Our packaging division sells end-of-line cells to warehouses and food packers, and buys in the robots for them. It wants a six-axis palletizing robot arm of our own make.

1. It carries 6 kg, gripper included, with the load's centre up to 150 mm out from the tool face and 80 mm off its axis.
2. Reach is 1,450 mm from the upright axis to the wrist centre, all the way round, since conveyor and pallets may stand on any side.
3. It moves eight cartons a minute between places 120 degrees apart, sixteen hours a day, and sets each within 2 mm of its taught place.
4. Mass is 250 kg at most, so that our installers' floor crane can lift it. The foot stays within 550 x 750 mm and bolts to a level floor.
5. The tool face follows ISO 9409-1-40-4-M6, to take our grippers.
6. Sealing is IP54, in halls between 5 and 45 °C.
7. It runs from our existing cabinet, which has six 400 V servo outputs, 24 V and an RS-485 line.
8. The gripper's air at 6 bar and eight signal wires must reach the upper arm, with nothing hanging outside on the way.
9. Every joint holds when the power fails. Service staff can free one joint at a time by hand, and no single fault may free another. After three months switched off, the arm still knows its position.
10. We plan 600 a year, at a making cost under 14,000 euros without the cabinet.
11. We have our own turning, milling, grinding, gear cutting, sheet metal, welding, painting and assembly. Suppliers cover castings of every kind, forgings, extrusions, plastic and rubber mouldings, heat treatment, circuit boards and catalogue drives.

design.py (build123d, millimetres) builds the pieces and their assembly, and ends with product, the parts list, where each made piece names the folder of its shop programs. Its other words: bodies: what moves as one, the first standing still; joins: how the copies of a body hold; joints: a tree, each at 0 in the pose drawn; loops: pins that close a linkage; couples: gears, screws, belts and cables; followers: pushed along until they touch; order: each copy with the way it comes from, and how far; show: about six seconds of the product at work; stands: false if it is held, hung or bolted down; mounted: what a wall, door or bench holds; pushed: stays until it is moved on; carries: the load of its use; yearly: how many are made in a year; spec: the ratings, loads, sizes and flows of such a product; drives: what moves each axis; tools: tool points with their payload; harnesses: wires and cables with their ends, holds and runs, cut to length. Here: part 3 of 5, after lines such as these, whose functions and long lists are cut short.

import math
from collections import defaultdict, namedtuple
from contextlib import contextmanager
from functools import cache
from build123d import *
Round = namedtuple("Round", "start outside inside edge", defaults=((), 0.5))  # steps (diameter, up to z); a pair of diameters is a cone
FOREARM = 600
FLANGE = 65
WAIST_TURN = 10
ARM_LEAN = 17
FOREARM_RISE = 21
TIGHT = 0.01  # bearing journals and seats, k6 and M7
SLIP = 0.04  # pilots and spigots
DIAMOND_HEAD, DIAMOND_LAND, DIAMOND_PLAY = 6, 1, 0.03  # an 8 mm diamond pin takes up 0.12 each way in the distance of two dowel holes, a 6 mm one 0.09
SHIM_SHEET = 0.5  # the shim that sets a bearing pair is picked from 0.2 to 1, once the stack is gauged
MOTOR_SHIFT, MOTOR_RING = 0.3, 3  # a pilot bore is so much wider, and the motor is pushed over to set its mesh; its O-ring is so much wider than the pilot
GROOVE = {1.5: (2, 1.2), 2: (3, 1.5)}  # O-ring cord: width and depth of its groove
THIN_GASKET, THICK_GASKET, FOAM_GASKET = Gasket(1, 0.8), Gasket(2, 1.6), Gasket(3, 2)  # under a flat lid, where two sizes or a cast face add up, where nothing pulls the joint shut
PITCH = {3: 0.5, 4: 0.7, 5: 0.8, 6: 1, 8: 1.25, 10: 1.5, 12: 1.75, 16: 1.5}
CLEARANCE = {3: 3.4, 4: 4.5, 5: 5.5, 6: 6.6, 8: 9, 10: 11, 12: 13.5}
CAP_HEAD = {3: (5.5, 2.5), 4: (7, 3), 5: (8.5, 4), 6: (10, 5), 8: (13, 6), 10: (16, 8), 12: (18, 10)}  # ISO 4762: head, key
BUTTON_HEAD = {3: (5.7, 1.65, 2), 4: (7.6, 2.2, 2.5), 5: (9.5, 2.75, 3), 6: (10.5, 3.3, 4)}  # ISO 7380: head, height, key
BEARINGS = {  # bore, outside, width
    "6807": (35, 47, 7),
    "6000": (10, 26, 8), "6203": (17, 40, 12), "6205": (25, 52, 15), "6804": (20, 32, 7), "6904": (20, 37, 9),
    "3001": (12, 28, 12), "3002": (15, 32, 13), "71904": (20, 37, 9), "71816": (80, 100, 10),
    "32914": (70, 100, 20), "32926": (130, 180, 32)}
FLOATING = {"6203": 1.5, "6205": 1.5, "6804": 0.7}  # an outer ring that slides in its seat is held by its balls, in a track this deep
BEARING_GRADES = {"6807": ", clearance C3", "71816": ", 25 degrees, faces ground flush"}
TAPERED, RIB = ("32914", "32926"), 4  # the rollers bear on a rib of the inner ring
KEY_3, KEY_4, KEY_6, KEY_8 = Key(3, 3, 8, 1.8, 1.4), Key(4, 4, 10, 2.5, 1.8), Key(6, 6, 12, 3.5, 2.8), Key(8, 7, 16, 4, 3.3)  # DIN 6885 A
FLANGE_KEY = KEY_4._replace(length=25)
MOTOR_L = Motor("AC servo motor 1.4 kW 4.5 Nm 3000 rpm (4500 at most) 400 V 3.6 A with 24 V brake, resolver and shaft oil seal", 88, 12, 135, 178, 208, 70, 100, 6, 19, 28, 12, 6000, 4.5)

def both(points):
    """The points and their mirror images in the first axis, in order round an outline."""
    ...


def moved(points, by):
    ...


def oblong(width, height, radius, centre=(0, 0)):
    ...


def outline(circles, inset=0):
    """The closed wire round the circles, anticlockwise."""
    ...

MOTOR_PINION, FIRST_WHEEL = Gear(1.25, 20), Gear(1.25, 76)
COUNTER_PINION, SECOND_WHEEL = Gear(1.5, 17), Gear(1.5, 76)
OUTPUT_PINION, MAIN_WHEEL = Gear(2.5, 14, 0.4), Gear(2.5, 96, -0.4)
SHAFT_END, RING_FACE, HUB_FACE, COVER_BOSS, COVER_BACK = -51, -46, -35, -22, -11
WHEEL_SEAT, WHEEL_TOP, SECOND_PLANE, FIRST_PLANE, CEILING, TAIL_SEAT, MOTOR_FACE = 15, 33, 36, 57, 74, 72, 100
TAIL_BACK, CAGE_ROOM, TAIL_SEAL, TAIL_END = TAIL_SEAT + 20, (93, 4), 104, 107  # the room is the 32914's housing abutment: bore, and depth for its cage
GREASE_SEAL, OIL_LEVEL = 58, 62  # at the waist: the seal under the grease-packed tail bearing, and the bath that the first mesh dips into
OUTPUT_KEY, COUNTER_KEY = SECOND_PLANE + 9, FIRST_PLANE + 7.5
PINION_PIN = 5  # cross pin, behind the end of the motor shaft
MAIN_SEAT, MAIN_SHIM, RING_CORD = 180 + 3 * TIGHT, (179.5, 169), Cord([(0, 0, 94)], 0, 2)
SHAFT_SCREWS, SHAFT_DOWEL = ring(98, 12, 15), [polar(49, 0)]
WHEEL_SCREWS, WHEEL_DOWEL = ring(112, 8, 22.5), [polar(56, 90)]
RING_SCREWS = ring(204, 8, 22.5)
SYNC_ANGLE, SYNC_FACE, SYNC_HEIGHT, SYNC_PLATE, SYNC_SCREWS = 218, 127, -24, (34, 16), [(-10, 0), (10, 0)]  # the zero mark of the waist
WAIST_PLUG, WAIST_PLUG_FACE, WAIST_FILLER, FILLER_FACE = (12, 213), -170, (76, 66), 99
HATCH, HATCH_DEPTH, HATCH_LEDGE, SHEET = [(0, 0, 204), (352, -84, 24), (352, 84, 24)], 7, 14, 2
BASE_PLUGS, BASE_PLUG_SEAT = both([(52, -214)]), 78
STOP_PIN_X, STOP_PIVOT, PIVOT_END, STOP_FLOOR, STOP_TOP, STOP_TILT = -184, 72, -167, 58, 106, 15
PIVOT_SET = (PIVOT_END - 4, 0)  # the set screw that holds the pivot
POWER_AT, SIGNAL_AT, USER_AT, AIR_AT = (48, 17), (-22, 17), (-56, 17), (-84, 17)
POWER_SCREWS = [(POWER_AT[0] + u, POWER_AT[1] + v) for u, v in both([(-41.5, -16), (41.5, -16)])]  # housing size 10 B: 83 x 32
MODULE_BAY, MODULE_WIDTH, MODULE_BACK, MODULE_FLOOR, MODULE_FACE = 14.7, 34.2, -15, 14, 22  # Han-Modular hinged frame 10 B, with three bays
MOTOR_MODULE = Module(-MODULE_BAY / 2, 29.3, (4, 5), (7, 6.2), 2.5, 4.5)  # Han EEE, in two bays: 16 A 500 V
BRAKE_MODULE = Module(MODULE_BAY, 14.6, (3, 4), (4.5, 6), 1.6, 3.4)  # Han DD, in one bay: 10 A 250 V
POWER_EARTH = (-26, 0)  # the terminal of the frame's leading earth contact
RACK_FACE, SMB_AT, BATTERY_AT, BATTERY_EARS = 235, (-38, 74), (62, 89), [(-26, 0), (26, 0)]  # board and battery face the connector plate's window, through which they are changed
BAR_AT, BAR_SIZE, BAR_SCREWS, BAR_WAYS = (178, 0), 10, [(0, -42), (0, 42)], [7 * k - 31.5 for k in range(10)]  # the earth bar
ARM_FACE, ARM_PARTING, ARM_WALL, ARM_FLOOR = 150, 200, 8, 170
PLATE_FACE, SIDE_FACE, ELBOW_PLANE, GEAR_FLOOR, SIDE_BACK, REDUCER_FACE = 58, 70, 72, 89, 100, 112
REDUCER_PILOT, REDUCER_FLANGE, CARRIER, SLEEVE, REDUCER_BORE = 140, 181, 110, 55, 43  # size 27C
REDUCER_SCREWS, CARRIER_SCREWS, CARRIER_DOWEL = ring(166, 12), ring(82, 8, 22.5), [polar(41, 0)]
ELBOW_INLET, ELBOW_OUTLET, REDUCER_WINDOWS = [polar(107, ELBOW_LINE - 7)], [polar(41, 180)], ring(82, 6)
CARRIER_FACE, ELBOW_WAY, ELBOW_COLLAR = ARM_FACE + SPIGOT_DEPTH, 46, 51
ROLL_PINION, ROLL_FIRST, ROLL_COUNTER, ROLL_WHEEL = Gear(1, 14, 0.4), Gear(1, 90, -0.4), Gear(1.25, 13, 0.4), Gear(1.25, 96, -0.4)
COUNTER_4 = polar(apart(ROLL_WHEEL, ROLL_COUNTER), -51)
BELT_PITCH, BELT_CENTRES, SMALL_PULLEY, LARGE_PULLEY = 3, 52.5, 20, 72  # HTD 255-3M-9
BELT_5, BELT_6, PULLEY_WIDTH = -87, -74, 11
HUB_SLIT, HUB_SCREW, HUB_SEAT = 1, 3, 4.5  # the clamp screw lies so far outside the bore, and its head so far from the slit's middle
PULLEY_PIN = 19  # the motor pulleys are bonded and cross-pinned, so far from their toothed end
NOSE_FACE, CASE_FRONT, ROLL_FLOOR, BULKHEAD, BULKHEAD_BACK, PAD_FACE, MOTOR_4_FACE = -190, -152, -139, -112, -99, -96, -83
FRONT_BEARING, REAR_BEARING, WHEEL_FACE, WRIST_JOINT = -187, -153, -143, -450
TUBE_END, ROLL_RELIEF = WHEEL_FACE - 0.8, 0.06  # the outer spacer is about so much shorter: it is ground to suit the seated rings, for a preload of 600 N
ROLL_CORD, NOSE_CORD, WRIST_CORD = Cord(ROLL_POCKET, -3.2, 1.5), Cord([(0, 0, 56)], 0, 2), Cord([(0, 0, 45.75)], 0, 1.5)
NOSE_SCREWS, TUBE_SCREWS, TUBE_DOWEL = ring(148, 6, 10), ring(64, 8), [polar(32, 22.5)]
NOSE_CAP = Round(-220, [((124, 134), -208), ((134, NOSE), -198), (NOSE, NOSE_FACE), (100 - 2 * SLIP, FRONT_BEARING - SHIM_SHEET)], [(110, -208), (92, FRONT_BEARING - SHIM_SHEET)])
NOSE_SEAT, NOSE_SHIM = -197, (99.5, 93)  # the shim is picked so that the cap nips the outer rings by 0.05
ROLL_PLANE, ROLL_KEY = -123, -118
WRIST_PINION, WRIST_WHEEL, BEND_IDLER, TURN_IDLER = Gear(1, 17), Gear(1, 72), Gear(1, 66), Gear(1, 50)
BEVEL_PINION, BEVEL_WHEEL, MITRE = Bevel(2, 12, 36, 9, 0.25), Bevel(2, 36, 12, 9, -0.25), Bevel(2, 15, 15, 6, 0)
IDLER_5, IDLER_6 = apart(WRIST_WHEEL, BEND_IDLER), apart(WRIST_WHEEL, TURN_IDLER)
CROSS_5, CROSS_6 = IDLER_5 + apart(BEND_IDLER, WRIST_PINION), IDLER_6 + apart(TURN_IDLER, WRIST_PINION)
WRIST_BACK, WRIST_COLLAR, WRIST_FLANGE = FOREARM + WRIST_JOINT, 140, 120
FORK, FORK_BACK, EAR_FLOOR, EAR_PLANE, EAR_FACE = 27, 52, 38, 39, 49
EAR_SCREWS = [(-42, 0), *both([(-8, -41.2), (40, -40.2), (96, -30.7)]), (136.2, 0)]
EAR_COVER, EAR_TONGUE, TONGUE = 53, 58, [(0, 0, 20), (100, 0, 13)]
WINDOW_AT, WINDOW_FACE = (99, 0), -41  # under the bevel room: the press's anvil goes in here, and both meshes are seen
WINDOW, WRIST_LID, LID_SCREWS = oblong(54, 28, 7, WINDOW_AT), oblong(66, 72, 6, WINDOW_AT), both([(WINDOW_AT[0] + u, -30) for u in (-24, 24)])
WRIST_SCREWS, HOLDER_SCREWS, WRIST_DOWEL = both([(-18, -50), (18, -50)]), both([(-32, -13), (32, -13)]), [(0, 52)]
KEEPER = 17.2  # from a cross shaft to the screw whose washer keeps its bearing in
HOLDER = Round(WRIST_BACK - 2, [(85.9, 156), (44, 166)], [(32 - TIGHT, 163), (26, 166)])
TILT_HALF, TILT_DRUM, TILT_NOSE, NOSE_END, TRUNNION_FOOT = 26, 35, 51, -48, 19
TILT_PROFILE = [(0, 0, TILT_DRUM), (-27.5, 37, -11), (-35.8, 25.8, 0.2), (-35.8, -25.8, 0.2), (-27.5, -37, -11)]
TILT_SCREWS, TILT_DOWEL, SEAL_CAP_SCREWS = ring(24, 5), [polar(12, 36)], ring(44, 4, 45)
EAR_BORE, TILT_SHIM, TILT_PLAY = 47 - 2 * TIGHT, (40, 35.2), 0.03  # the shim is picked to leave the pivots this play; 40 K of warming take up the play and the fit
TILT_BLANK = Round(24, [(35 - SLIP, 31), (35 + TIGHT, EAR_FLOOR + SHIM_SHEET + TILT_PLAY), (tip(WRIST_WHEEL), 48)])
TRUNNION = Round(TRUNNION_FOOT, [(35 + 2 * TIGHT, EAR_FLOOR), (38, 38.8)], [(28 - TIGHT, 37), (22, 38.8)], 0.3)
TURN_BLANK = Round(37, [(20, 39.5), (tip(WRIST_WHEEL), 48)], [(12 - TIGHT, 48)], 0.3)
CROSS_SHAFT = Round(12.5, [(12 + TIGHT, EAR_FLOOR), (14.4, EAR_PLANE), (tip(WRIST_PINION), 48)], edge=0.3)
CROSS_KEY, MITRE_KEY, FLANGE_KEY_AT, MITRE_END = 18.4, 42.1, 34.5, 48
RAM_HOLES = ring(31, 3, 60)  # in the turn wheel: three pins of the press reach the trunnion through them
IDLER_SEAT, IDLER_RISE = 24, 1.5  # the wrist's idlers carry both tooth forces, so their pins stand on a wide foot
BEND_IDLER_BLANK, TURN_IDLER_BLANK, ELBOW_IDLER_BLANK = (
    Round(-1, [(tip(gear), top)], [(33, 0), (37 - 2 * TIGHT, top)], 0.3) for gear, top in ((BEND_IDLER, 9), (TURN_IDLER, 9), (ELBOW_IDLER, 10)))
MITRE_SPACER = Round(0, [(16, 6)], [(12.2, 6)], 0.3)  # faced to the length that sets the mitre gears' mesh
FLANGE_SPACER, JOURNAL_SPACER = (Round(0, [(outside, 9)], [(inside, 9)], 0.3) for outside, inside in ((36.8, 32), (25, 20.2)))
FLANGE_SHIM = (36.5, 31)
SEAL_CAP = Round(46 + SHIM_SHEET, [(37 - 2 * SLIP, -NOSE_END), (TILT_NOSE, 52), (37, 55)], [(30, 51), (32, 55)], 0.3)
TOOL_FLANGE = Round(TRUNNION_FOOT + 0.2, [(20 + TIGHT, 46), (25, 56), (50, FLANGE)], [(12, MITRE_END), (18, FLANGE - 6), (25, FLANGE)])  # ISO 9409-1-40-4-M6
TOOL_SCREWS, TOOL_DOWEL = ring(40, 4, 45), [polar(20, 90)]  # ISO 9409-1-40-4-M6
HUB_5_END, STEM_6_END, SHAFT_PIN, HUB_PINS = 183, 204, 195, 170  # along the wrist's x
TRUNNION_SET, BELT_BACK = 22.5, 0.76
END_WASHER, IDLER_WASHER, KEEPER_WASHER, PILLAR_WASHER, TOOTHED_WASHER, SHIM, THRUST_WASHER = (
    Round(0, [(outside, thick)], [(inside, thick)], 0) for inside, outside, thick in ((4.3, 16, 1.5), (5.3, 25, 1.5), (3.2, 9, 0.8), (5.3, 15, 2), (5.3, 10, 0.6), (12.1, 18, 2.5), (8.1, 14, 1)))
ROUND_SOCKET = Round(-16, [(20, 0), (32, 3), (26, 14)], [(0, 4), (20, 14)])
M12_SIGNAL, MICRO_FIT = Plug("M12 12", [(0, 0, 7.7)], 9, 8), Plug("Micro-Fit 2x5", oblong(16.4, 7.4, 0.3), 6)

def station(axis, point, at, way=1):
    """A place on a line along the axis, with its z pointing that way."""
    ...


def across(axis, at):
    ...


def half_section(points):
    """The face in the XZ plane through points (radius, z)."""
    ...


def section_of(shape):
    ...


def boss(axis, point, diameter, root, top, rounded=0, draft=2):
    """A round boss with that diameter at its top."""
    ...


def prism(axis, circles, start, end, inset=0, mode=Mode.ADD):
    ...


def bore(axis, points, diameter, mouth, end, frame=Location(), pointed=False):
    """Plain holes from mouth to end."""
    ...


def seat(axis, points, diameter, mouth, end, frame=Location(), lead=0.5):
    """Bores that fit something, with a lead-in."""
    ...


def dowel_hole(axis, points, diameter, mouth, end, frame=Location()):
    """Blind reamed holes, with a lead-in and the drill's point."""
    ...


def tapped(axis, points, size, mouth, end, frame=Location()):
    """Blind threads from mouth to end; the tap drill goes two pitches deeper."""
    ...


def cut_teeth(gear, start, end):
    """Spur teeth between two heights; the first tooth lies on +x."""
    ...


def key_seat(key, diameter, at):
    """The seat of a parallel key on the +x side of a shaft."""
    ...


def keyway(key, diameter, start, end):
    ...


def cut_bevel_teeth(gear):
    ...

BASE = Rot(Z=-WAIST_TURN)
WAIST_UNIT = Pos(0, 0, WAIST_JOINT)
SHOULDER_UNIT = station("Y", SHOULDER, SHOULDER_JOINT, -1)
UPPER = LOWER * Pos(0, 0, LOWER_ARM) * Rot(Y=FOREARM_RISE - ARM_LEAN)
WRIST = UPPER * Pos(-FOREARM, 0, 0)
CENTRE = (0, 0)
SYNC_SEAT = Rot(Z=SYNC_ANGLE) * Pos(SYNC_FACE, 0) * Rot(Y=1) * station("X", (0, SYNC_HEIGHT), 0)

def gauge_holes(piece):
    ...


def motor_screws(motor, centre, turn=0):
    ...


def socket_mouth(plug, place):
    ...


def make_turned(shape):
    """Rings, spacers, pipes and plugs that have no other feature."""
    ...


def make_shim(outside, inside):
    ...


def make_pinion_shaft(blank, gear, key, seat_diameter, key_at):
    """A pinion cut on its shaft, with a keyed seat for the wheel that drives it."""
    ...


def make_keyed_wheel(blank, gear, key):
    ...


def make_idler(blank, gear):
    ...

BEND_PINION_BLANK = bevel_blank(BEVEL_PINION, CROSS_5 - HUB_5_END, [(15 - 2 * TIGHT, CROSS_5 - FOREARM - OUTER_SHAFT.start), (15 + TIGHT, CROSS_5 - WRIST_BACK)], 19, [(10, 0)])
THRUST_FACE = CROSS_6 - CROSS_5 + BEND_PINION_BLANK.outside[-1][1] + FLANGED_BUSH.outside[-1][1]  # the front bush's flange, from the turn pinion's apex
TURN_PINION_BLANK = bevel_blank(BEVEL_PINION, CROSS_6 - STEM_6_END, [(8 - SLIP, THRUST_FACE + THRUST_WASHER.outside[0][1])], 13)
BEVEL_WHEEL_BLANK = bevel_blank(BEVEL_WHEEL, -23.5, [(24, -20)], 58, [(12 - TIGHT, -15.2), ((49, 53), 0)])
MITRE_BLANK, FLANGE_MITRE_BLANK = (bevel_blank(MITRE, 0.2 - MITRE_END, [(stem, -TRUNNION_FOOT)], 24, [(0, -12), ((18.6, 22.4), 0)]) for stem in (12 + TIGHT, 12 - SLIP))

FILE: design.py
def make_turn_pinion():
    with BuildPart() as pinion:
        revolve(section_of(TURN_PINION_BLANK), Axis.Z)
        bore("Y", [(0, CROSS_6 - SHAFT_PIN)], 3, -5, 5)
        cut_bevel_teeth(BEVEL_PINION)
    return pinion.part


def make_bevel_wheel():
    with BuildPart() as wheel:
        revolve(section_of(BEVEL_WHEEL_BLANK), Axis.Z)
        keyway(KEY_4, 12, BEVEL_WHEEL_BLANK.start, 0)
        cut_bevel_teeth(BEVEL_WHEEL)
    return wheel.part


def make_mitre(blank, key, key_at):
    with BuildPart() as mitre:
        revolve(section_of(blank), Axis.Z)
        key_seat(key, 12, -key_at)
        tapped("Z", [CENTRE], 4, blank.start, blank.start + 8)
        cut_bevel_teeth(MITRE)
    return mitre.part


def make_mitre_gear():
    return make_mitre(MITRE_BLANK, KEY_4, MITRE_KEY)


def make_flange_mitre():
    return make_mitre(FLANGE_MITRE_BLANK, FLANGE_KEY, FLANGE_KEY_AT)


def make_bearing_holder():
    with BuildPart() as holder:
        revolve(section_of(HOLDER), Axis.Z)
        bore("Z", HOLDER_SCREWS, CLEARANCE[4], HOLDER.start, HOLDER.outside[0][1])
    return holder.part


def make_cross_shaft():
    return make_pinion_shaft(CROSS_SHAFT, WRIST_PINION, KEY_4, 12, CROSS_KEY)


def make_bend_idler():
    return make_idler(BEND_IDLER_BLANK, BEND_IDLER)


def make_turn_idler():
    return make_idler(TURN_IDLER_BLANK, TURN_IDLER)


def make_turn_wheel():
    with BuildPart() as wheel:
        add(make_keyed_wheel(TURN_BLANK, WRIST_WHEEL, KEY_4))
        bore("Z", RAM_HOLES, 6, MITRE_END, TURN_BLANK.start)
    return wheel.part


def make_tilt_wheel():
    with BuildPart() as wheel:
        revolve(section_of(TILT_BLANK), Axis.Z)
        bore("Z", TILT_SCREWS, CLEARANCE[4], TILT_BLANK.start, EAR_FACE)
        bore("Z", TILT_SCREWS, 8, EAR_FACE, EAR_FACE - 6)
        dowel_hole("Z", TILT_DOWEL, 4, TILT_BLANK.start, TILT_BLANK.start + 6)
        cut_teeth(WRIST_WHEEL, EAR_FLOOR, EAR_FACE)
    return wheel.part


def make_tilt_body():
    pivot = station("Y", CENTRE, 0)
    with BuildPart() as body:
        prism("Y", TILT_PROFILE, -TILT_HALF, TILT_HALF)
        add(boss("X", CENTRE, TILT_NOSE, -30, NOSE_END, draft=0))
        seat("X", [CENTRE], 37 - TIGHT, NOSE_END, -TRUNNION_FOOT)
        bore("X", [CENTRE], 34, NOSE_END, -7)
        tapped("X", SEAL_CAP_SCREWS, 3, NOSE_END, NOSE_END + 7)
        seat("Y", [CENTRE], 35, -TILT_HALF, -TRUNNION_FOOT)
        bore("Y", [CENTRE], 33, -TRUNNION_FOOT, -7)
        bore("Z", [(0, -TRUNNION_SET)], 4, TILT_DRUM, 0)
        seat("Y", [CENTRE], 35, TILT_HALF, TILT_BLANK.start)
        tapped("Z", TILT_SCREWS, 4, TILT_BLANK.start, TILT_BLANK.start - 7.2, pivot)
        dowel_hole("Z", TILT_DOWEL, 4, TILT_BLANK.start, TILT_BLANK.start - 6, pivot)
        gauge_holes("Tilt body")
    return body.part


def make_tilt_shim():
    return make_shim(*TILT_SHIM)


def make_trunnion():
    return make_turned(TRUNNION)


def make_mitre_spacer():
    return make_turned(MITRE_SPACER)


def make_flange_spacer():
    return make_turned(FLANGE_SPACER)


def make_journal_spacer():
    return make_turned(JOURNAL_SPACER)


def make_flange_shim():
    return make_shim(*FLANGE_SHIM)


def make_seal_cap():
    with BuildPart() as cap:
        revolve(section_of(SEAL_CAP), Axis.Z)
        bore("Z", SEAL_CAP_SCREWS, CLEARANCE[3], SEAL_CAP.start, FLANGE)
    return cap.part


def make_tool_flange():
    with BuildPart() as flange:
        revolve(section_of(TOOL_FLANGE), Axis.Z)
        keyway(KEY_4, 12, TOOL_FLANGE.start, MITRE_END)
        bore("Z", TOOL_SCREWS, 6, FLANGE, MITRE_END)
        seat("Z", TOOL_DOWEL, 6, FLANGE, MITRE_END, lead=0.3)
    return flange.part


# ================================================================ standard parts
def hex_socket(across_flats, top, depth):
    with BuildSketch(Plane.XY.offset(top), mode=Mode.PRIVATE) as socket:
        RegularPolygon(across_flats / 2, 6, major_radius=False)
    extrude(socket.sketch, -depth, mode=Mode.SUBTRACT)


def shank(size, length):
    return [(0, -length), (size / 2 - 0.4, -length), (size / 2, 0.4 - length), (size / 2, 0)]


def make_cap_screw(size, length):
    head, key = CAP_HEAD[size]
    with BuildPart() as screw:
        revolve(half_section([*shank(size, length), (head / 2, 0), (head / 2, 0.9 * size), (head / 2 - 0.1 * size, size), (0, size)]), Axis.Z)
        hex_socket(key, size, 0.55 * size)
    return screw.part


def make_button_screw(size, length):
    head, height, key = BUTTON_HEAD[size]
    with BuildPart() as screw:
        revolve(half_section([*shank(size, length), (head / 2, 0), (head / 2, 0.15 * height), (0.45 * head, 0.4 * height), (0.22 * head, height), (0, height)]), Axis.Z)
        hex_socket(key, height, 0.6 * height)
    return screw.part


def make_set_screw(size, length):
    with BuildPart() as screw:
        revolve(half_section([*shank(size, length), (0, 0)]), Axis.Z)
        hex_socket(size / 2, 0, 0.4 * length)
    return screw.part


def make_dowel(diameter, length):
    return make_turned(Round(0, [(diameter, length)], edge=diameter / 10))


def make_diamond_pin(diameter, length):
    """A round m6 shank, and a head that is relieved to two lands, at +y and -y."""
    r, land = diameter / 2, DIAMOND_LAND / 2
    with BuildPart() as pin:
        revolve(section_of(Round(0, [(diameter + TIGHT, length - DIAMOND_HEAD), (diameter - DIAMOND_PLAY, length)], edge=diameter / 10)), Axis.Z)
        with BuildSketch(Plane.XY.offset(length - DIAMOND_HEAD)):
            Circle(diameter)
            Polygon(*both([(-0.7 * r, -land), (-land, -r), (land, -r), (0.7 * r, -land)]), align=None, mode=Mode.SUBTRACT)
        extrude(amount=DIAMOND_HEAD, mode=Mode.SUBTRACT)
    return pin.part


def make_key(key):
    """A parallel key; its underside is x = 0."""
    reach = (key.length - key.width) / 2
    with BuildPart() as piece:
        prism("X", [(0, -reach, key.width / 2), (0, reach, key.width / 2)], 0, key.height)
    return piece.part


def make_inner_ring(name):
    inside, outside, width = BEARINGS[name]
    race, rib = inside + 0.32 * (outside - inside), (inside + outside) / 2
    if name in FLOATING:
        return make_turned(Round(0, [(race, width / 3), (race - 2 * FLOATING[name], 2 * width / 3), (race, width)], [(inside, width)], 0.3))
    return make_turned(Round(0, [(race, width - RIB), (rib, width)] if name in TAPERED else [(race, width)], [(inside, width)], 0.3))


def make_outer_ring(name):
    inside, outside, width = BEARINGS[name]
    face, rollers = inside + 0.68 * (outside - inside), inside + 0.32 * (outside - inside) + 0.06
    if name in FLOATING:
        balls = [(rollers, width / 3 + 0.03), (rollers - 2 * FLOATING[name], 2 * width / 3 - 0.03), (rollers, width - 0.3)]
        return make_turned(Round(0, [(outside, width)], [(face, 0.3), *balls, (face, width)], 0.3))
    return make_turned(Round(0, [(outside, width)], [(face, 0.3), (rollers, width - (RIB + 0.03 if name in TAPERED else 0.3)), (face, width)], 0.3))


def make_lip_seal(shaft, outside, width, outer_lip=False):
    r, rim = shaft / 2, outside / 2
    section = [(r + 0.6, 0), (rim + 0.05, 0), (rim + 0.05, width), (rim - 1.1, width), (rim - 1.1, 1.4), (r + 1.8, 1.4), (r + 1.4, width - 1), (r - 0.1, width - 1)]
    with BuildPart() as seal:
        revolve(half_section([(r + rim - u if outer_lip else u, z) for u, z in section]), Axis.Z)
    return seal.part


def make_o_ring(inside, cord):
    with BuildPart() as seal:
        Torus((inside + cord) / 2, cord / 2)
    return seal.part


def make_laid_ring(cord):
    """An O-ring as it lies in a groove that isn't round."""
    path = outline(cord.path, cord.inset)
    with BuildPart() as seal:
        with BuildSketch(Plane(path @ 0, z_dir=path % 0)):
            Circle(cord.size / 2)
        sweep(path=path)
    return seal.part


def make_oil_plug():
    with BuildPart() as plug:
        revolve(section_of(Round(-12, [(16, 0), (21, 4)])), Axis.Z)
        hex_socket(8, 4, 7)
    return plug.part


def make_breather_plug():
    with BuildPart() as plug:
        revolve(section_of(Round(OIL_LEVEL - 6 - FILLER_FACE, [(4, -12), (16, 0), (21, 2), (12, 9), (20, 15)])), Axis.Z)
        with BuildSketch(Plane.XY.offset(2)):
            RegularPolygon(19 / 2, 6, major_radius=False)
        extrude(amount=5)
    return plug.part


def make_hexagon(across_flats, height, thread, depth, stud=0):
    """Lock nuts, and spacer pillars with a stud below."""
    with BuildPart() as piece:
        with BuildSketch():
            RegularPolygon(across_flats / 2, 6, major_radius=False)
        extrude(amount=height)
        bore("Z", [CENTRE], thread, height, height - depth)
        if stud:
            revolve(half_section([*shank(thread, stud), (0, 0)]), Axis.Z)
    return piece.part


def pulley_radius(teeth):
    return teeth * BELT_PITCH / math.tau - BELT_BACK / 2


def pulley_body(size):
    radius = pulley_radius(size.teeth)
    with BuildPart() as pulley:
        with BuildSketch():
            Circle(radius)
            with PolarLocations(radius - 0.3, size.teeth):
                Circle(0.95, mode=Mode.SUBTRACT)
        extrude(amount=PULLEY_WIDTH)
        revolve(section_of(Round(PULLEY_WIDTH, [(size.hub, size.length)], edge=0)), Axis.Z)
        z = PULLEY_WIDTH - 0.8 if size.flange_at_hub else 0
        revolve(section_of(Round(z, [(2 * radius + 4, z + 0.8)], edge=0)), Axis.Z)
        bore("Z", [CENTRE], size.bore, 0, size.length)
    return pulley.part


def make_motor_pulley(size):
    with BuildPart() as pulley:
        add(pulley_body(size))
        bore("X", [(0, PULLEY_PIN)], 3, -size.hub, size.hub)
    return pulley.part


def hub_screw(size):
    return [(-size.bore / 2 - HUB_SCREW, (PULLEY_WIDTH + HUB_SLIT + size.length) / 2)]


def make_clamp_pulley(size, key):
    """The half of the hub opposite the keyway is cut free of the wheel and slit."""
    with BuildPart() as pulley:
        add(pulley_body(size))
        keyway(key, size.bore, 0, size.length)
        with Locations((0, 0, PULLEY_WIDTH)):
            for width, height in ((size.hub + 2, HUB_SLIT), (HUB_SLIT, size.length)):
                Box(size.hub, width, height, align=(Align.MAX, Align.CENTER, Align.MIN), mode=Mode.SUBTRACT)
        bore("Y", hub_screw(size), 3, 0, -size.hub)
        bore("Y", hub_screw(size), CLEARANCE[3], 0, HUB_SEAT)
        bore("Y", hub_screw(size), 6, HUB_SEAT, size.hub)
    return pulley.part


def make_belt():
    wheels = [(0, 0, pulley_radius(LARGE_PULLEY)), (BELT_CENTRES, 0, pulley_radius(SMALL_PULLEY))]
    with BuildPart() as belt:
        prism("Z", wheels, 1, 10, inset=-BELT_BACK)
        prism("Z", wheels, 1, 10, mode=Mode.SUBTRACT)
    return belt.part

def make_reducer_case():
    with BuildPart() as case:
        revolve(section_of(Round(92, [(REDUCER_PILOT - SLIP, REDUCER_FACE), (REDUCER_FLANGE, REDUCER_FACE + 14), (REDUCER_PILOT, ARM_FACE - 3)], [(SLEEVE + 1, 98), (CARRIER + 0.04, ARM_FACE - 3)], 1)), Axis.Z)
        bore("Z", [(u, -v) for u, v in REDUCER_SCREWS], CLEARANCE[6], REDUCER_FACE, ARM_FACE)
        bore("Z", REDUCER_WINDOWS, 20, GEAR_FLOOR, SIDE_BACK)
    return case.part


def make_reducer_carrier():
    with BuildPart() as carrier:
        revolve(section_of(Round(98.1, [(CARRIER - SLIP, CARRIER_FACE)], [(CARRIER - 12, 102), (SLEEVE + 1, 138), (REDUCER_BORE, CARRIER_FACE)])), Axis.Z)
        bore("Z", CARRIER_SCREWS + ELBOW_OUTLET, 8, CARRIER_FACE, CARRIER_FACE - 16)
        bore("Z", ELBOW_OUTLET, 8 - PITCH[8], CARRIER_FACE, SIDE_BACK)
        dowel_hole("Z", CARRIER_DOWEL, 6, CARRIER_FACE, CARRIER_FACE - 9)
    return carrier.part


def make_reducer_sleeve():
    with BuildPart() as sleeve:
        revolve(section_of(Round(ELBOW_PLANE - 0.5, [(SLEEVE + 2 * TIGHT, ELBOW_PLANE + 12), (SLEEVE + 7, 91.9), (SLEEVE + 1 - 2 * SLIP, 137.9)], [(REDUCER_BORE + 2, 137.9)])), Axis.Z)
        key_seat(KEY_4, SLEEVE, ELBOW_PLANE + 6)
    return sleeve.part


def make_round_socket():
    with BuildPart() as socket:
        revolve(section_of(ROUND_SOCKET), Axis.Z)
        socket_mouth(M12_SIGNAL, station("Z", CENTRE, ROUND_SOCKET.start, -1))
    return socket.part


def contacts(module):
    """The places of a module's contacts, in the order of their numbers."""
    (columns, rows), (u, v) = module.grid, module.pitch
    return [(module.at + u * (i - (columns - 1) / 2), v * (k - (rows - 1) / 2)) for i in range(columns) for k in range(rows)]


def make_power_socket():
    with BuildPart() as socket:
        prism("Z", oblong(93, 43, 4), 0, 4)
        prism("Z", oblong(72, 42, 4), 4, 24)
        prism("Z", oblong(66, 36, 2), 12, 24, mode=Mode.SUBTRACT)
        prism("Z", oblong(61, 33, 3), -8, 0)  # the hinged frame
        prism("Z", oblong(7, 10, 1, POWER_EARTH), MODULE_BACK, 0)
        bore("Z", [POWER_EARTH], 3.5, MODULE_BACK, MODULE_BACK + 10)
        for module in (MOTOR_MODULE, BRAKE_MODULE):
            body = oblong(module.length, MODULE_WIDTH, 1.5, (module.at, 0))
            prism("Z", body, MODULE_BACK, MODULE_FACE)
            prism("Z", body, MODULE_FLOOR, MODULE_FACE, inset=1, mode=Mode.SUBTRACT)
            add([boss("Z", p, module.pin, MODULE_FLOOR, MODULE_FACE - 1, draft=0) for p in contacts(module)])
            bore("Z", contacts(module), module.cavity, MODULE_BACK, MODULE_BACK + 10)
        bore("Z", moved(POWER_SCREWS, [-u for u in POWER_AT]), CLEARANCE[4], 0, 4)
    return socket.part


def make_battery():
    with BuildPart() as battery:
        prism("Z", [(*p, 7) for p in BATTERY_EARS], 0, 2)
        prism("Z", oblong(38, 68, 4), 0, 37)
        bore("Z", BATTERY_EARS, CLEARANCE[5], 0, 2)
    return battery.part


def make_earth_bar():
    with BuildPart() as bar:
        prism("Z", oblong(BAR_SIZE, 2 * BAR_SCREWS[1][1] + BAR_SIZE, 0.5), 0, BAR_SIZE)
        add([boss("Z", (0, y), 5.5, BAR_SIZE, BAR_SIZE + 3) for y in BAR_WAYS])
        bore("X", [(y, BAR_SIZE / 2) for y in BAR_WAYS], 3.5, BAR_SIZE / 2, -3)
        bore("Z", BAR_SCREWS, CLEARANCE[5], 0, BAR_SIZE)
    return bar.part


# ================================================================ assembly, in its order
PLACES, BODIES, BOUGHT = defaultdict(list), defaultdict(list), {}
JOINS, JOINTS, COUPLES, LOOPS, ORDER = [], [], [], [], []
Shaft = namedtuple("Shaft", "joint place sense", defaults=(1,))  # it turns about its z by sense x the joint's angle


def point(place, at=(0, 0, 0)):
    return [round(u, 4) for u in (place * Pos(*at)).position]


def heading(place, way=(0, 0, 1)):
    return [round(u, 6) for u in (place * Pos(*way)).position - place.position]


def put_together(parts, way=1, travel=60, **words):
    """One step of the order: parts (piece, body, place) come along the first one's z, from that side."""
    names = []
    for piece, body, place in parts:
        PLACES[piece].append(place)
        names.append(f"{piece}-{len(PLACES[piece])}")
        BODIES[body].append(names[-1])
    ORDER.append({"put": names, **(words or {"from": heading(parts[0][2], (0, 0, way)), "travel": travel})})
    return names


def put(piece, body, place, way=1, travel=60, pressed=None, **words):
    name = put_together([(piece, body, place)], way, travel, **words)[0]
    if pressed:
        JOINS.append([name, pressed, "press"])
    return name


@contextmanager
def group(name, place, way=1, travel=150):
    """What is put within is built aside, and then comes along that place's z."""
    first = len(ORDER)
    yield
    ORDER[first:] = [{"group": name, "steps": ORDER[first:]}, {"put": ["@" + name], "from": heading(place, (0, 0, way)), "travel": travel}]


def screws(kind, size, length, body, frame, axis, points, at, way, clear=15):
    piece = f"{kind} screw M{size}x{length}"
    standard = {"Cap": "ISO4762", "Button": "ISO7380", "Set": "ISO4026"}[kind]
    BOUGHT[piece] = {"bought": f"{standard} M{size}x{length}", "finish": "blackened steel"}
    return put_together([(piece, body, frame * station(axis, p, at, way)) for p in points], travel=length + clear)


def dowels(diameter, length, body, frame, axis, points, at, way, pressed):
    """Dowel pins whose middle lies at that place; m6 in reamed holes."""
    piece = f"Dowel {diameter}x{length}"
    BOUGHT[piece] = {"bought": f"ISO2338 {diameter}x{length}"}
    for name in put_together([(piece, body, frame * station(axis, p, at - way * length / 2, way)) for p in points], travel=length + 5):
        JOINS.append([name, pressed, "press"])


def diamond_pin(diameter, length, body, frame, axis, points, at, way, pressed):
    """A pin at the second point that clocks a piece about the pilot at the first; its lands lie square to the line between the two."""
    piece = f"Diamond pin {diameter}x{length}"
    BOUGHT[piece] = {"bought": f"hardened diamond locating pin {diameter} x {length}, shank m6", "material": "bearing steel 100Cr6"}
    first, second = (frame * station(axis, p, at - way * (length - DIAMOND_HEAD), way) for p in points)
    toward = (second.inverse() * first).position
    put(piece, body, second * Rot(Z=math.degrees(math.atan2(toward.Y, toward.X))), travel=length + 5, pressed=pressed)


def locating_pins(diameter, length, body, frame, axis, points, at, way, pressed):
    dowels(diameter, length, body, frame, axis, points[:1], at, way, pressed)
    diamond_pin(diameter, length // 2 + DIAMOND_HEAD, body, frame, axis, points, at, way, pressed)


def key(size, body, place, diameter, at, shaft):
    piece = f"Key {size.width}x{size.height}x{size.length}"
    BOUGHT[piece] = {"bought": f"parallel key DIN 6885 A {piece[4:]}", "material": "steel C45"}
    put(piece, body, place * Pos(diameter / 2 - size.in_shaft, 0, at), pressed=shaft)  # tapped into a P9 seat and shut in by the hub
    ORDER[-1].update({"from": heading(place, (1, 0, 0)), "travel": 20})


def bearing(name, place, way, inner, outer):
    """A bearing that stands on the place; inner and outer are the body and the copy that each ring sits on.

    A tapered bearing comes apart: the ring that goes in at another step is None."""
    kind = {"6": "ball", "30": "sealed double-row angular contact ball", "71": "matched angular contact ball", "32": "tapered roller"}[name[:1] if name[0] == "6" else name[:2]]
    sold = f"BEARING {name}" if kind == "ball" and name not in ("6807", "6904") else "{} bearing {}, {} x {} x {}".format(kind, name, *BEARINGS[name])
    pieces = [f"Bearing {name} {side} ring" for side in ("inner", "outer")]
    BOUGHT.update({piece: {"bought": sold + BEARING_GRADES.get(name, ""), "material": "bearing steel 100Cr6"} for piece in pieces})
    hosts = {piece: host for piece, host in zip(pieces, (inner, outer)) if host}
    rings = put_together([(piece, body, place) for piece, (body, _) in hosts.items()], way, 110)
    JOINS.extend([ring_name, copy, "press"] for ring_name, (_, copy) in zip(rings, hosts.values()) if copy)


def lip_seal(sizes, body, place, way, housing, kind=""):
    piece = "Lip seal {}x{}x{}".format(*sizes)
    BOUGHT[piece] = {"bought": "radial shaft seal {} x {} x {}, NBR".format(*sizes) + kind, "material": "rubber NBR", "finish": "black rubber"}
    put(piece, body, place, way, pressed=housing)


def o_ring(cord, body, frame, axis, mouth, way, name=None):
    """The O-ring in a groove that is sunk that way into a face."""
    inside = round(outline(cord.path, cord.inset).length / math.pi - cord.size)
    piece = f"{name} O ring" if name else f"O ring {inside}"
    BOUGHT[piece] = {"bought": f"ORING {inside}x{cord.size}" if len(cord.path) == 1 else f"O-ring {inside // 5 * 5} x {cord.size}, NBR 70", "material": "rubber NBR"}
    outward = heading(frame * station(axis, CENTRE, 0, -way))
    put(piece, body, frame * across(axis, mouth + way * GROOVE[cord.size][1] / 2).location)
    ORDER[-1].update({"from": outward})


def gasket(piece, kind, body, place):
    """A flat gasket on the place, drawn as cut; returns the place of the lid that squeezes it."""
    put(piece, body, place * Pos(0, 0, (kind.fitted - kind.free) / 2), travel=30)
    return place * Pos(0, 0, kind.fitted)


def end_screw(body, place, size=4, length=8):
    put({4: "End washer", 5: "Idler washer"}[size], body, place)
    screws("Button", size, length, body, place, "Z", [CENTRE], END_WASHER.outside[0][1], 1)


def earth_stud(body, place):
    """A toothed washer on bare metal, and a screw that leaves room for one ring terminal."""
    put("Toothed washer", body, place)
    put("Earth screw", body, place * Pos(0, 0, TOOTHED_WASHER.outside[0][1] + 1))


def bracket(body, place):
    name = put("Cable bracket", body, place)
    screws("Button", 5, 8, body, place, "Z", [CENTRE], SHEET, 1)
    return name


def hinge(name, on, place, moves=None, **words):
    JOINTS.append({"name": name, "type": "hinge", "on": on, "moves": moves or name, "at": point(place), "axis": heading(place), **words})
    return Shaft(name, place)


def meshed(name, on, place, teeth, driver, driver_teeth, between, contact=None):
    """A shaft on its own hinge, turned so that its teeth fall into the driver's gaps at the point of contact."""
    contact = contact or Pos((place.position + driver.place.position) / 2)
    spots = [(p.inverse() * contact).position for p in (driver.place, place)]
    angles = [math.degrees(math.atan2(s.Y, s.X)) for s in spots]
    ways = [Vector(heading(p, (-s.Y, s.X, 0))) for p, s in zip((driver.place, place), spots)]
    ratio = math.copysign(driver_teeth / teeth, ways[0].dot(ways[1]))
    COUPLES.append({"follows": name, "drive": driver.joint, "ratio": ratio * driver.sense, "between": between})
    return hinge(name, on, place * Rot(Z=(angles[1] - ratio * angles[0] - 180 / teeth) % (360 / teeth)))


def servo(size, motor, body, place, rotor):
    """A motor whose flange lies at the place; returns the place of its shaft's end."""
    pieces = [f"{size} motor {part}" for part in ("stator", "rotor", "brake", "resolver")]
    for piece, share in zip(pieces, (0.58, 0.2, 0.15, 0.07)):
        finish = "steel" if "rotor" in piece else WHITE if motor is MOTOR_L else "black paint"
        BOUGHT[piece] = {"bought": motor.name, "grams": round(motor.grams * share), "finish": finish}
    names = put_together([(piece, rotor.joint, rotor.place) if "rotor" in piece else (piece, body, place) for piece in pieces])
    MOTORS[rotor.joint] = (motor, place, names)
    return rotor.place * Pos(0, 0, motor.reach)


def geared_motor(size, motor, body, place, rotor, pinion, screw_length):
    with group(rotor.joint + " and motor", place, -1, 60):
        end = servo(size, motor, body, place, rotor)
        shaft = MOTORS[rotor.joint][2][1]
        JOINS.append([put(pinion, rotor.joint, end), shaft, "glue"])  # retaining compound, which spares the motor's bearings a press
        dowels(3, 18 if motor.shaft > 12 else 10, rotor.joint, end, "X", [(0, -PINION_PIN)], 0, 1, shaft)
        inside = motor.pilot + MOTOR_RING
        BOUGHT[f"O ring {inside}"] = {"bought": f"ORING {inside}x1.5", "material": "rubber NBR"}
        put(f"O ring {inside}", body, place * Pos(0, 0, -0.6))
    screws("Cap", motor.screw, screw_length, body, place, "Z", motor_screws(motor, CENTRE), -motor.flange, -1, motor.length)


def idler(piece, on, shaft, rise, journal, screw_length):
    """An idler on a ball bearing, which is clamped against a shoulder so high above the shaft's place."""
    shoulder = shaft.place * Pos(0, 0, rise)
    with group(shaft.joint, shaft.place, 1, 30):
        gear = put(piece, shaft.joint, shoulder)
        bearing("6904", shoulder, 1, (on, journal), (shaft.joint, gear))
    end_screw(on, shoulder * Pos(0, 0, BEARINGS["6904"][2]), 5, screw_length)


def bulkhead_fitting(piece, nut, body, place, wall):
    put(piece, body, place)
    put(nut, body, place * Pos(0, 0, -wall) * Rot(X=180), travel=25)


WHITE = "#e6e6e4 paint"
MOTORS = {}
ALONG = UPPER * station("X", CENTRE, 0)  # z runs rearward along axis 4
ELBOW = UPPER * station("Y", CENTRE, 0)
WRIST_ALONG = WRIST * station("X", CENTRE, 0)
TOOL = WRIST * station("X", CENTRE, 0, -1)
BEND_EAR, TURN_EAR = WRIST * station("Y", CENTRE, 0), WRIST * station("Y", CENTRE, 0, -1)
ELBOW_BEND = ARM_LEAN - FOREARM_RISE
ARM_STILL = {"waist": 0, "shoulder": 0, "elbow": 0, "roll": 0}

hinge("waist", "base", WAIST_UNIT, "frame", range=[-180 - WAIST_TURN, 180 - WAIST_TURN])
hinge("shoulder", "frame", SHOULDER_UNIT, "lower arm", range=[-90 + ARM_LEAN, 150 + ARM_LEAN])
hinge("elbow", "lower arm", UPPER * station("Y", CENTRE, REDUCER_FACE, -1), "upper arm", range=[-245 - ELBOW_BEND, 65 - ELBOW_BEND])
hinge("roll", "upper arm", ALONG * Pos(0, 0, REAR_BEARING), "forearm", range=[-200, 200])
hinge("bend", "forearm", BEND_EAR, "tilt", range=[-115, 115], after={**ARM_STILL, "turn": 0})
hinge("turn", "tilt", TOOL, "flange", range=[-400, 400], after={**ARM_STILL, "bend": 0})


def assemble_base():
    put("Base", "base", BASE)
    pivot = BASE * Pos(STOP_PIN_X, 0, STOP_PIVOT)
    hinge("stop pin", "base", pivot * Rot(Y=90), range=[-STOP_TILT, STOP_TILT], holds_by="load")  # it lies at either end of its slot until the waist's lug tips it over
    put("Stop pin", "stop pin", pivot)
    put("Pivot pin", "base", BASE * station("X", (0, STOP_PIVOT), PIVOT_END, -1), travel=37)
    screws("Set", 4, 16, "base", BASE, "Z", [PIVOT_SET], STOP_PIVOT + 4 + 16, 1)
    put_together([("Blanking plug", "base", BASE * Pos(*p, BASE_PLUG_SEAT)) for p in BASE_PLUGS])


def assemble_gear_unit(axis, n, unit, shafts, link, sense, cover, cover_screws, cover_dowels, cord):
    """Three spur stages and the main shaft in one case of the frame; returns the motor's rotor."""
    main, frame, lid = (link, f"Main shaft-{n}"), ("frame", "Frame-1"), ("frame", cover + "-1")
    output = meshed(axis + " output shaft", "frame", unit * Pos(*shafts.output), OUTPUT_PINION.teeth, Shaft(axis, unit * Rot(Z=-WAIST_TURN if n == 1 else -ARM_LEAN), sense), MAIN_WHEEL.teeth, [f"Output shaft-{n}", f"Main wheel-{n}"])
    counter = meshed(axis + " countershaft", "frame", unit * Pos(*shafts.counter), COUNTER_PINION.teeth, output, SECOND_WHEEL.teeth, [f"Countershaft-{n}", f"Second wheel-{n}"])
    lip_seal((65, 85, 7), "frame", unit * station("Z", CENTRE, TAIL_SEAL, -1), 1, "Frame-1")
    tail = unit * station("Z", CENTRE, TAIL_BACK, -1)
    bearing("32914", tail, 1, None, frame)
    stages = ((output, "Output shaft", "Second wheel", SECOND_PLANE, KEY_8, 28, OUTPUT_KEY, "6205"), (counter, "Countershaft", "First wheel", FIRST_PLANE, KEY_6, 20, COUNTER_KEY, "6203"))
    hub = unit * Rot(Z=-WAIST_TURN if n == 1 else -ARM_LEAN)
    with group(axis + " gear train", unit, -1, 140):  # wheels and bearings overlap, so the three shafts are meshed in a jig and slide into the frame together
        put("Main shaft", link, hub)
        diamond_pin(10, 18, link, hub, "Z", [CENTRE, *WHEEL_DOWEL], WHEEL_SEAT, 1, main[1])
        put("Main wheel", link, hub, travel=110, pressed=main[1])
        screws("Cap", 10, 35, link, hub, "Z", WHEEL_SCREWS, WHEEL_TOP, 1)
        if unit is WAIST_UNIT:  # this bearing stands above the oil, and is packed with grease between two seals; the lower one goes on the shaft before the cone, and its lip runs in the frame
            lip_seal((80, 100, 10), link, unit * Pos(0, 0, GREASE_SEAL), 1, main[1], ", with an outer lip for a turning housing")
        bearing("32914", tail, -1, main, None)
        put("Cable pipe", link, hub, -1, 180, pressed=main[1])
        dowels(6, 16, link, hub, "Z", SHAFT_DOWEL, SHAFT_END, -1, main[1])
        for (shaft, piece, wheel, plane, key_size, diameter, key_at, size), mate in zip(stages, (unit, output.place)):
            with group(shaft.joint, Plane(mate.position, z_dir=shaft.place.position - mate.position).location, 1, 80):
                name = put(piece, shaft.joint, shaft.place)
                key(key_size, shaft.joint, shaft.place, diameter, key_at, name)
                put(wheel, shaft.joint, shaft.place * Pos(0, 0, plane), pressed=name)
                bearing(size, shaft.place * Pos(0, 0, CEILING), 1, (shaft.joint, name), ("frame", None))
                bearing(size, shaft.place * Pos(0, 0, -BEARINGS[size][2]), -1, (shaft.joint, name), lid)
    locating_pins(8, 20, "frame", unit, "Z", cover_dowels, 0, -1, "Frame-1")
    with group(axis + " cover", unit, -1, 80):
        put(cover, "frame", unit)
        o_ring(cord, "frame", unit, "Z", 0, -1, axis.capitalize())
        if unit is WAIST_UNIT:
            put("Sync plate", "frame", unit * SYNC_SEAT)
            screws("Button", 4, 8, "frame", unit * SYNC_SEAT, "Z", SYNC_SCREWS, SHEET, 1)
    screws("Cap", 8, 25, "frame", unit, "Z", cover_screws, COVER_BACK, -1)
    bearing("32926", unit * Pos(0, 0, -32), -1, main, ("frame", None))
    put("Main shim", "frame", unit * Pos(0, 0, -32 - SHIM_SHEET), -1)
    o_ring(RING_CORD, "frame", unit, "Z", HUB_FACE, 1)
    with group(axis + " clamp ring", unit, -1, 50):
        clamp = put("Clamp ring", "frame", unit)
        lip_seal((125, 150, 8), "frame", unit * Pos(0, 0, RING_FACE), -1, clamp)
    screws("Cap", 6, 16, "frame", unit, "Z", RING_SCREWS, RING_FACE + 6, -1)
    return meshed(axis + " rotor", "frame", unit * station("Z", shafts.motor, MOTOR_FACE, -1), MOTOR_PINION.teeth, counter, FIRST_WHEEL.teeth, [f"Motor pinion-{n + 1}", f"First wheel-{n}"])


def assemble_ear(piece, ear, between, cross, housing):
    """A cross shaft is pressed into its bevel wheel, which lies on an anvil that reaches in through the wrist's window; then comes the idler."""
    with group(cross.joint, ear, 1, 50):
        shaft = put("Cross shaft", cross.joint, cross.place)
        bearing("3001", ear * Pos(0, 0, EAR_FLOOR - 12), -1, (cross.joint, shaft), housing)
        put("Shim ring", cross.joint, ear * Pos(0, 0, -BEVEL_WHEEL_BLANK.start), -1)  # picked beforehand on a sliding dummy shaft, to set the bevel mesh
        key(KEY_4, cross.joint, cross.place, 12, CROSS_KEY, shaft)
    put("Keeper washer", "forearm", ear * Pos(KEEPER, 0, EAR_FLOOR))
    screws("Button", 3, 8, "forearm", ear, "Z", [(KEEPER, 0)], EAR_FLOOR + KEEPER_WASHER.outside[0][1], 1)
    idler(piece, "forearm", between, IDLER_RISE, put("Idler pin", "forearm", between.place, pressed=housing[1]), 8)


def assemble_wrist():
    """The wrist with its two drive shafts, which it returns."""
    housing = ("forearm", put("Wrist housing", "forearm", WRIST))
    inward = Rot(X=180)
    mitre = meshed("mitre shaft", "tilt", TURN_EAR * inward, MITRE.teeth, Shaft("turn", TOOL * inward, -1), MITRE.teeth, ["Mitre gear-1", "Flange mitre-1"], WRIST * Pos(-15, -15, 0))
    for ear, journal in ((BEND_EAR, "Tilt wheel-1"), (TURN_EAR, "Trunnion-1")):
        lip_seal((35, 42, 4), "forearm", ear * Pos(0, 0, FORK), 1, housing[1])
        bearing("6807", ear * Pos(0, 0, EAR_FLOOR - 7), 1, ("tilt", journal), housing)
    body = put("Tilt body", "tilt", WRIST, travel=100)
    with group("trunnion", TURN_EAR, 1, 50):
        trunnion = put("Trunnion", "tilt", TURN_EAR, pressed=body)
        bearing("3001", TURN_EAR * Pos(0, 0, TRUNNION_FOOT + 6), -1, (mitre.joint, "Mitre gear-1"), ("tilt", trunnion))
        put("Mitre spacer", mitre.joint, TURN_EAR * Pos(0, 0, TRUNNION_FOOT), -1)
        gear = put("Mitre gear", mitre.joint, mitre.place)
        key(KEY_4, mitre.joint, mitre.place, 12, -MITRE_KEY, gear)
        ORDER[-1] = {"put": ORDER[-1]["put"], "path": [heading(mitre.place, (KEY_4.in_shaft + 0.3, 0, 0)), heading(mitre.place, (0, 0, -20))]}
        keyed = hinge("turn wheel", "forearm", mitre.place * inward)
        LOOPS.append({"between": [keyed.joint, mitre.joint], "at": point(keyed.place, (6, 0, MITRE_KEY)), "axis": heading(keyed.place)})
        put("Turn wheel", keyed.joint, keyed.place)  # pressed on, 0.02 tight
        end_screw(mitre.joint, TURN_EAR * Pos(0, 0, MITRE_END))
    screws("Set", 4, 16, "tilt", WRIST, "Z", [(0, -TRUNNION_SET)], TRUNNION.outside[0][0] / 2 + 16, 1)
    with group("tilt wheel", BEND_EAR, 1, 40):
        wheel = put("Tilt wheel", "tilt", BEND_EAR)
        dowels(4, 10, "tilt", BEND_EAR, "Z", TILT_DOWEL, TILT_BLANK.start, -1, wheel)
        put("Tilt shim", "tilt", BEND_EAR * Pos(0, 0, EAR_FLOOR), -1)  # picked from the depth between inner ring and tilt body, with the trunnion home
    screws("Cap", 4, 25, "tilt", BEND_EAR, "Z", TILT_SCREWS, EAR_FACE - 6, 1)
    with group("flange gear", TOOL, 1, 50):
        gear = put("Flange mitre", "flange", TOOL * inward)
        key(FLANGE_KEY, "flange", TOOL, 12, FLANGE_KEY_AT, gear)
    bearing("71904", TOOL * Pos(0, 0, TRUNNION_FOOT), 1, ("flange", "Tool flange-1"), ("tilt", body))
    put("Flange spacer", "tilt", TOOL * Pos(0, 0, TRUNNION_FOOT + 9))
    put("Journal spacer", "flange", TOOL * Pos(0, 0, TRUNNION_FOOT + 9))
    bearing("71904", TOOL * Pos(0, 0, TRUNNION_FOOT + 18), 1, ("flange", "Tool flange-1"), ("tilt", body))
    put("Flange shim", "tilt", TOOL * Pos(0, 0, SEAL_CAP.start - SHIM_SHEET))
    cap = put("Seal cap", "tilt", TOOL)  # on flange sealant
    screws("Cap", 3, 10, "tilt", TOOL, "Z", SEAL_CAP_SCREWS, SEAL_CAP.outside[1][1], 1)
    lip_seal((25, 32, 4), "tilt", TOOL * station("Z", CENTRE, SEAL_CAP.outside[2][1], -1), -1, cap)
    JOINS.append([put("Tool flange", "flange", TOOL), gear, "glue"])  # retaining compound takes the play out of the keyed seat
    end_screw("flange", TOOL * Pos(0, 0, MITRE_END))
    put("Bore cap", "flange", TOOL * Pos(0, 0, MITRE_END + 6), pressed="Tool flange-1")

    trains = {}
    for axis, n, ear, wheel, driver, gear, at, cross_at in (("turn", 1, TURN_EAR, "Turn wheel-1", keyed, TURN_IDLER, IDLER_6, CROSS_6),
                                                             ("bend", 2, BEND_EAR, "Tilt wheel-1", Shaft("bend", BEND_EAR), BEND_IDLER, IDLER_5, CROSS_5)):
        piece = axis.capitalize() + " idler"
        between = meshed(axis + " idler", "forearm", ear * Pos(at, 0, EAR_FLOOR), gear.teeth, driver, WRIST_WHEEL.teeth, [piece + "-1", wheel])
        cross = meshed(axis + " cross shaft", "forearm", ear * Pos(cross_at, 0), WRIST_PINION.teeth, between, gear.teeth, [f"Cross shaft-{n}", piece + "-1"])
        drive = meshed(axis + " drive shaft", "forearm", TOOL * Pos(0, 0, -cross_at), BEVEL_PINION.teeth, Shaft(cross.joint, cross.place * inward, -1), BEVEL_WHEEL.teeth,
                       [axis.capitalize() + " pinion-1", f"Bevel wheel-{n}"], ear * Pos(cross_at + 30, 0, 10))
        trains[axis] = (piece, ear * Pos(cross_at, 0), between, cross, drive)
    bend, turn = (Shaft(s.joint, s.place * Rot(Z=half)) for s, half in ((trains["bend"][-1], 0), (trains["turn"][-1], 180)))  # the pulleys' clamp screws face the open top
    outer, inner = (shaft.place * Pos(0, 0, at - FOREARM) * Rot(Y=180) for shaft, at in ((bend, CROSS_5), (turn, CROSS_6)))
    put("Bevel wheel", "turn cross shaft", trains["turn"][3].place * inward, pressed="Cross shaft-1")
    ORDER[-1].update({"from": heading(WRIST_ALONG), "travel": 100})
    assemble_ear(*trains["turn"][:-1], housing)
    with group("wrist input", WRIST_ALONG, 1, 100):
        holder = put("Bearing holder", "forearm", WRIST_ALONG)
        bearing("3002", WRIST_ALONG * Pos(0, 0, WRIST_BACK), -1, (bend.joint, "Bend pinion-1"), ("forearm", holder))
        pinion = put("Bend pinion", bend.joint, bend.place)
        put("Flanged bush", bend.joint, bend.place * Pos(0, 0, BEND_PINION_BLANK.outside[-1][1]), pressed=pinion)
        put("Flanged bush", bend.joint, WRIST_ALONG * Pos(0, 0, HUB_5_END), pressed=pinion)
        with group("turn pinion", turn.place, 1, 90):
            put("Turn pinion", turn.joint, turn.place)
            put("Thrust washer", turn.joint, turn.place * Pos(0, 0, THRUST_FACE), -1, 80)  # picked to set the mesh; it carries the teeth's thrust to the bush
        put("Inner shaft", turn.joint, inner)
        dowels(3, 12, turn.joint, inner, "Y", [(0, SHAFT_PIN - FOREARM)], 0, 1, "Inner shaft-1")
        JOINS.append([put("Outer shaft", bend.joint, outer, travel=400), pinion, "glue"])  # retaining compound takes the play out of the pinned seat
        for side in (1, -1):
            dowels(4, 8, bend.joint, outer, "Y", [(0, HUB_PINS - FOREARM)], side * 9, side, "Outer shaft-1")
        put("Plain bush", bend.joint, outer * Pos(0, 0, BELT_5 + PULLEY_WIDTH), pressed="Outer shaft-1")
        put("Bevel wheel", "bend cross shaft", trains["bend"][3].place * inward, -1, pressed="Cross shaft-2")
    screws("Cap", 4, 16, "forearm", WRIST, "X", HOLDER_SCREWS, HOLDER.outside[0][1], 1)
    assemble_ear(*trains["bend"][:-1], housing)
    lid = gasket("Lid gasket", THIN_GASKET, "forearm", WRIST * station("Z", CENTRE, WINDOW_FACE, -1))
    put("Wrist lid", "forearm", lid)
    screws("Button", 3, 8, "forearm", lid, "Z", LID_SCREWS, SHEET, 1)
    for ear in (BEND_EAR, TURN_EAR):
        lid = gasket("Wrist gasket", THIN_GASKET, "forearm", ear * Pos(0, 0, EAR_FACE)) * Pos(0, 0, -EAR_FACE)
        put("Wrist cover", "forearm", lid)
        screws("Button", 3, 10, "forearm", lid, "Z", EAR_SCREWS, EAR_COVER, 1)
    return Shaft(bend.joint, outer), Shaft(turn.joint, inner)

def assemble_roll_case():
    """The forearm tube in its bearings, with the countershaft of axis 4, which it returns."""
    case, tube = put("Roll case", "upper arm", UPPER), ("forearm", "Forearm tube-1")
    bearing("71816", ALONG * Pos(0, 0, REAR_BEARING), -1, tube, ("upper arm", case))
    put("Outer spacer", "upper arm", ALONG * Pos(0, 0, FRONT_BEARING + 10), -1)
    put("Inner spacer", "forearm", ALONG * Pos(0, 0, FRONT_BEARING + 10), -1)
    bearing("71816", ALONG * Pos(0, 0, FRONT_BEARING), -1, tube, ("upper arm", case))
    put("Nose shim", "upper arm", ALONG * Pos(0, 0, FRONT_BEARING - SHIM_SHEET), -1)
    o_ring(NOSE_CORD, "upper arm", UPPER, "X", NOSE_FACE, 1)
    cap = put("Nose cap", "upper arm", ALONG, -1)
    screws("Cap", 6, 20, "upper arm", ALONG, "Z", NOSE_SCREWS, NOSE_SEAT, -1)
    lip_seal((90, 110, 12), "upper arm", ALONG * Pos(0, 0, NOSE_CAP.start), -1, cap)
    with group("forearm tube", ALONG, -1, 100):
        put("Forearm tube", "forearm", ALONG)
        put("Seal track", "forearm", ALONG, travel=90, pressed=tube[1])
        diamond_pin(6, 14, "forearm", ALONG, "Z", [CENTRE, *TUBE_DOWEL], TUBE_END, 1, tube[1])
    counter = meshed("roll countershaft", "upper arm", ALONG * Pos(*COUNTER_4), ROLL_COUNTER.teeth, Shaft("roll", ALONG), ROLL_WHEEL.teeth, ["Roll shaft-1", "Roll wheel-1"])
    journal = (counter.joint, "Roll shaft-1")
    bearing("6000", counter.place * Pos(0, 0, ROLL_FLOOR - 8), 1, (counter.joint, None), ("upper arm", case))
    put("Roll wheel", "forearm", ALONG, pressed=tube[1])
    screws("Cap", 5, 25, "forearm", ALONG, "Z", TUBE_SCREWS, WHEEL_FACE + 12, 1)
    with group(counter.joint, ALONG, 1, 60):
        put("Roll shaft", counter.joint, counter.place)
        key(KEY_4, counter.joint, counter.place, 12, ROLL_KEY, journal[1])
        put("Roll first wheel", counter.joint, counter.place * Pos(0, 0, ROLL_PLANE), pressed=journal[1])
        bearing("6000", counter.place * Pos(0, 0, BULKHEAD), 1, journal, ("upper arm", "Elbow housing-1"))
    o_ring(ROLL_CORD, "upper arm", UPPER, "X", BULKHEAD, -1, "Roll")
    return counter
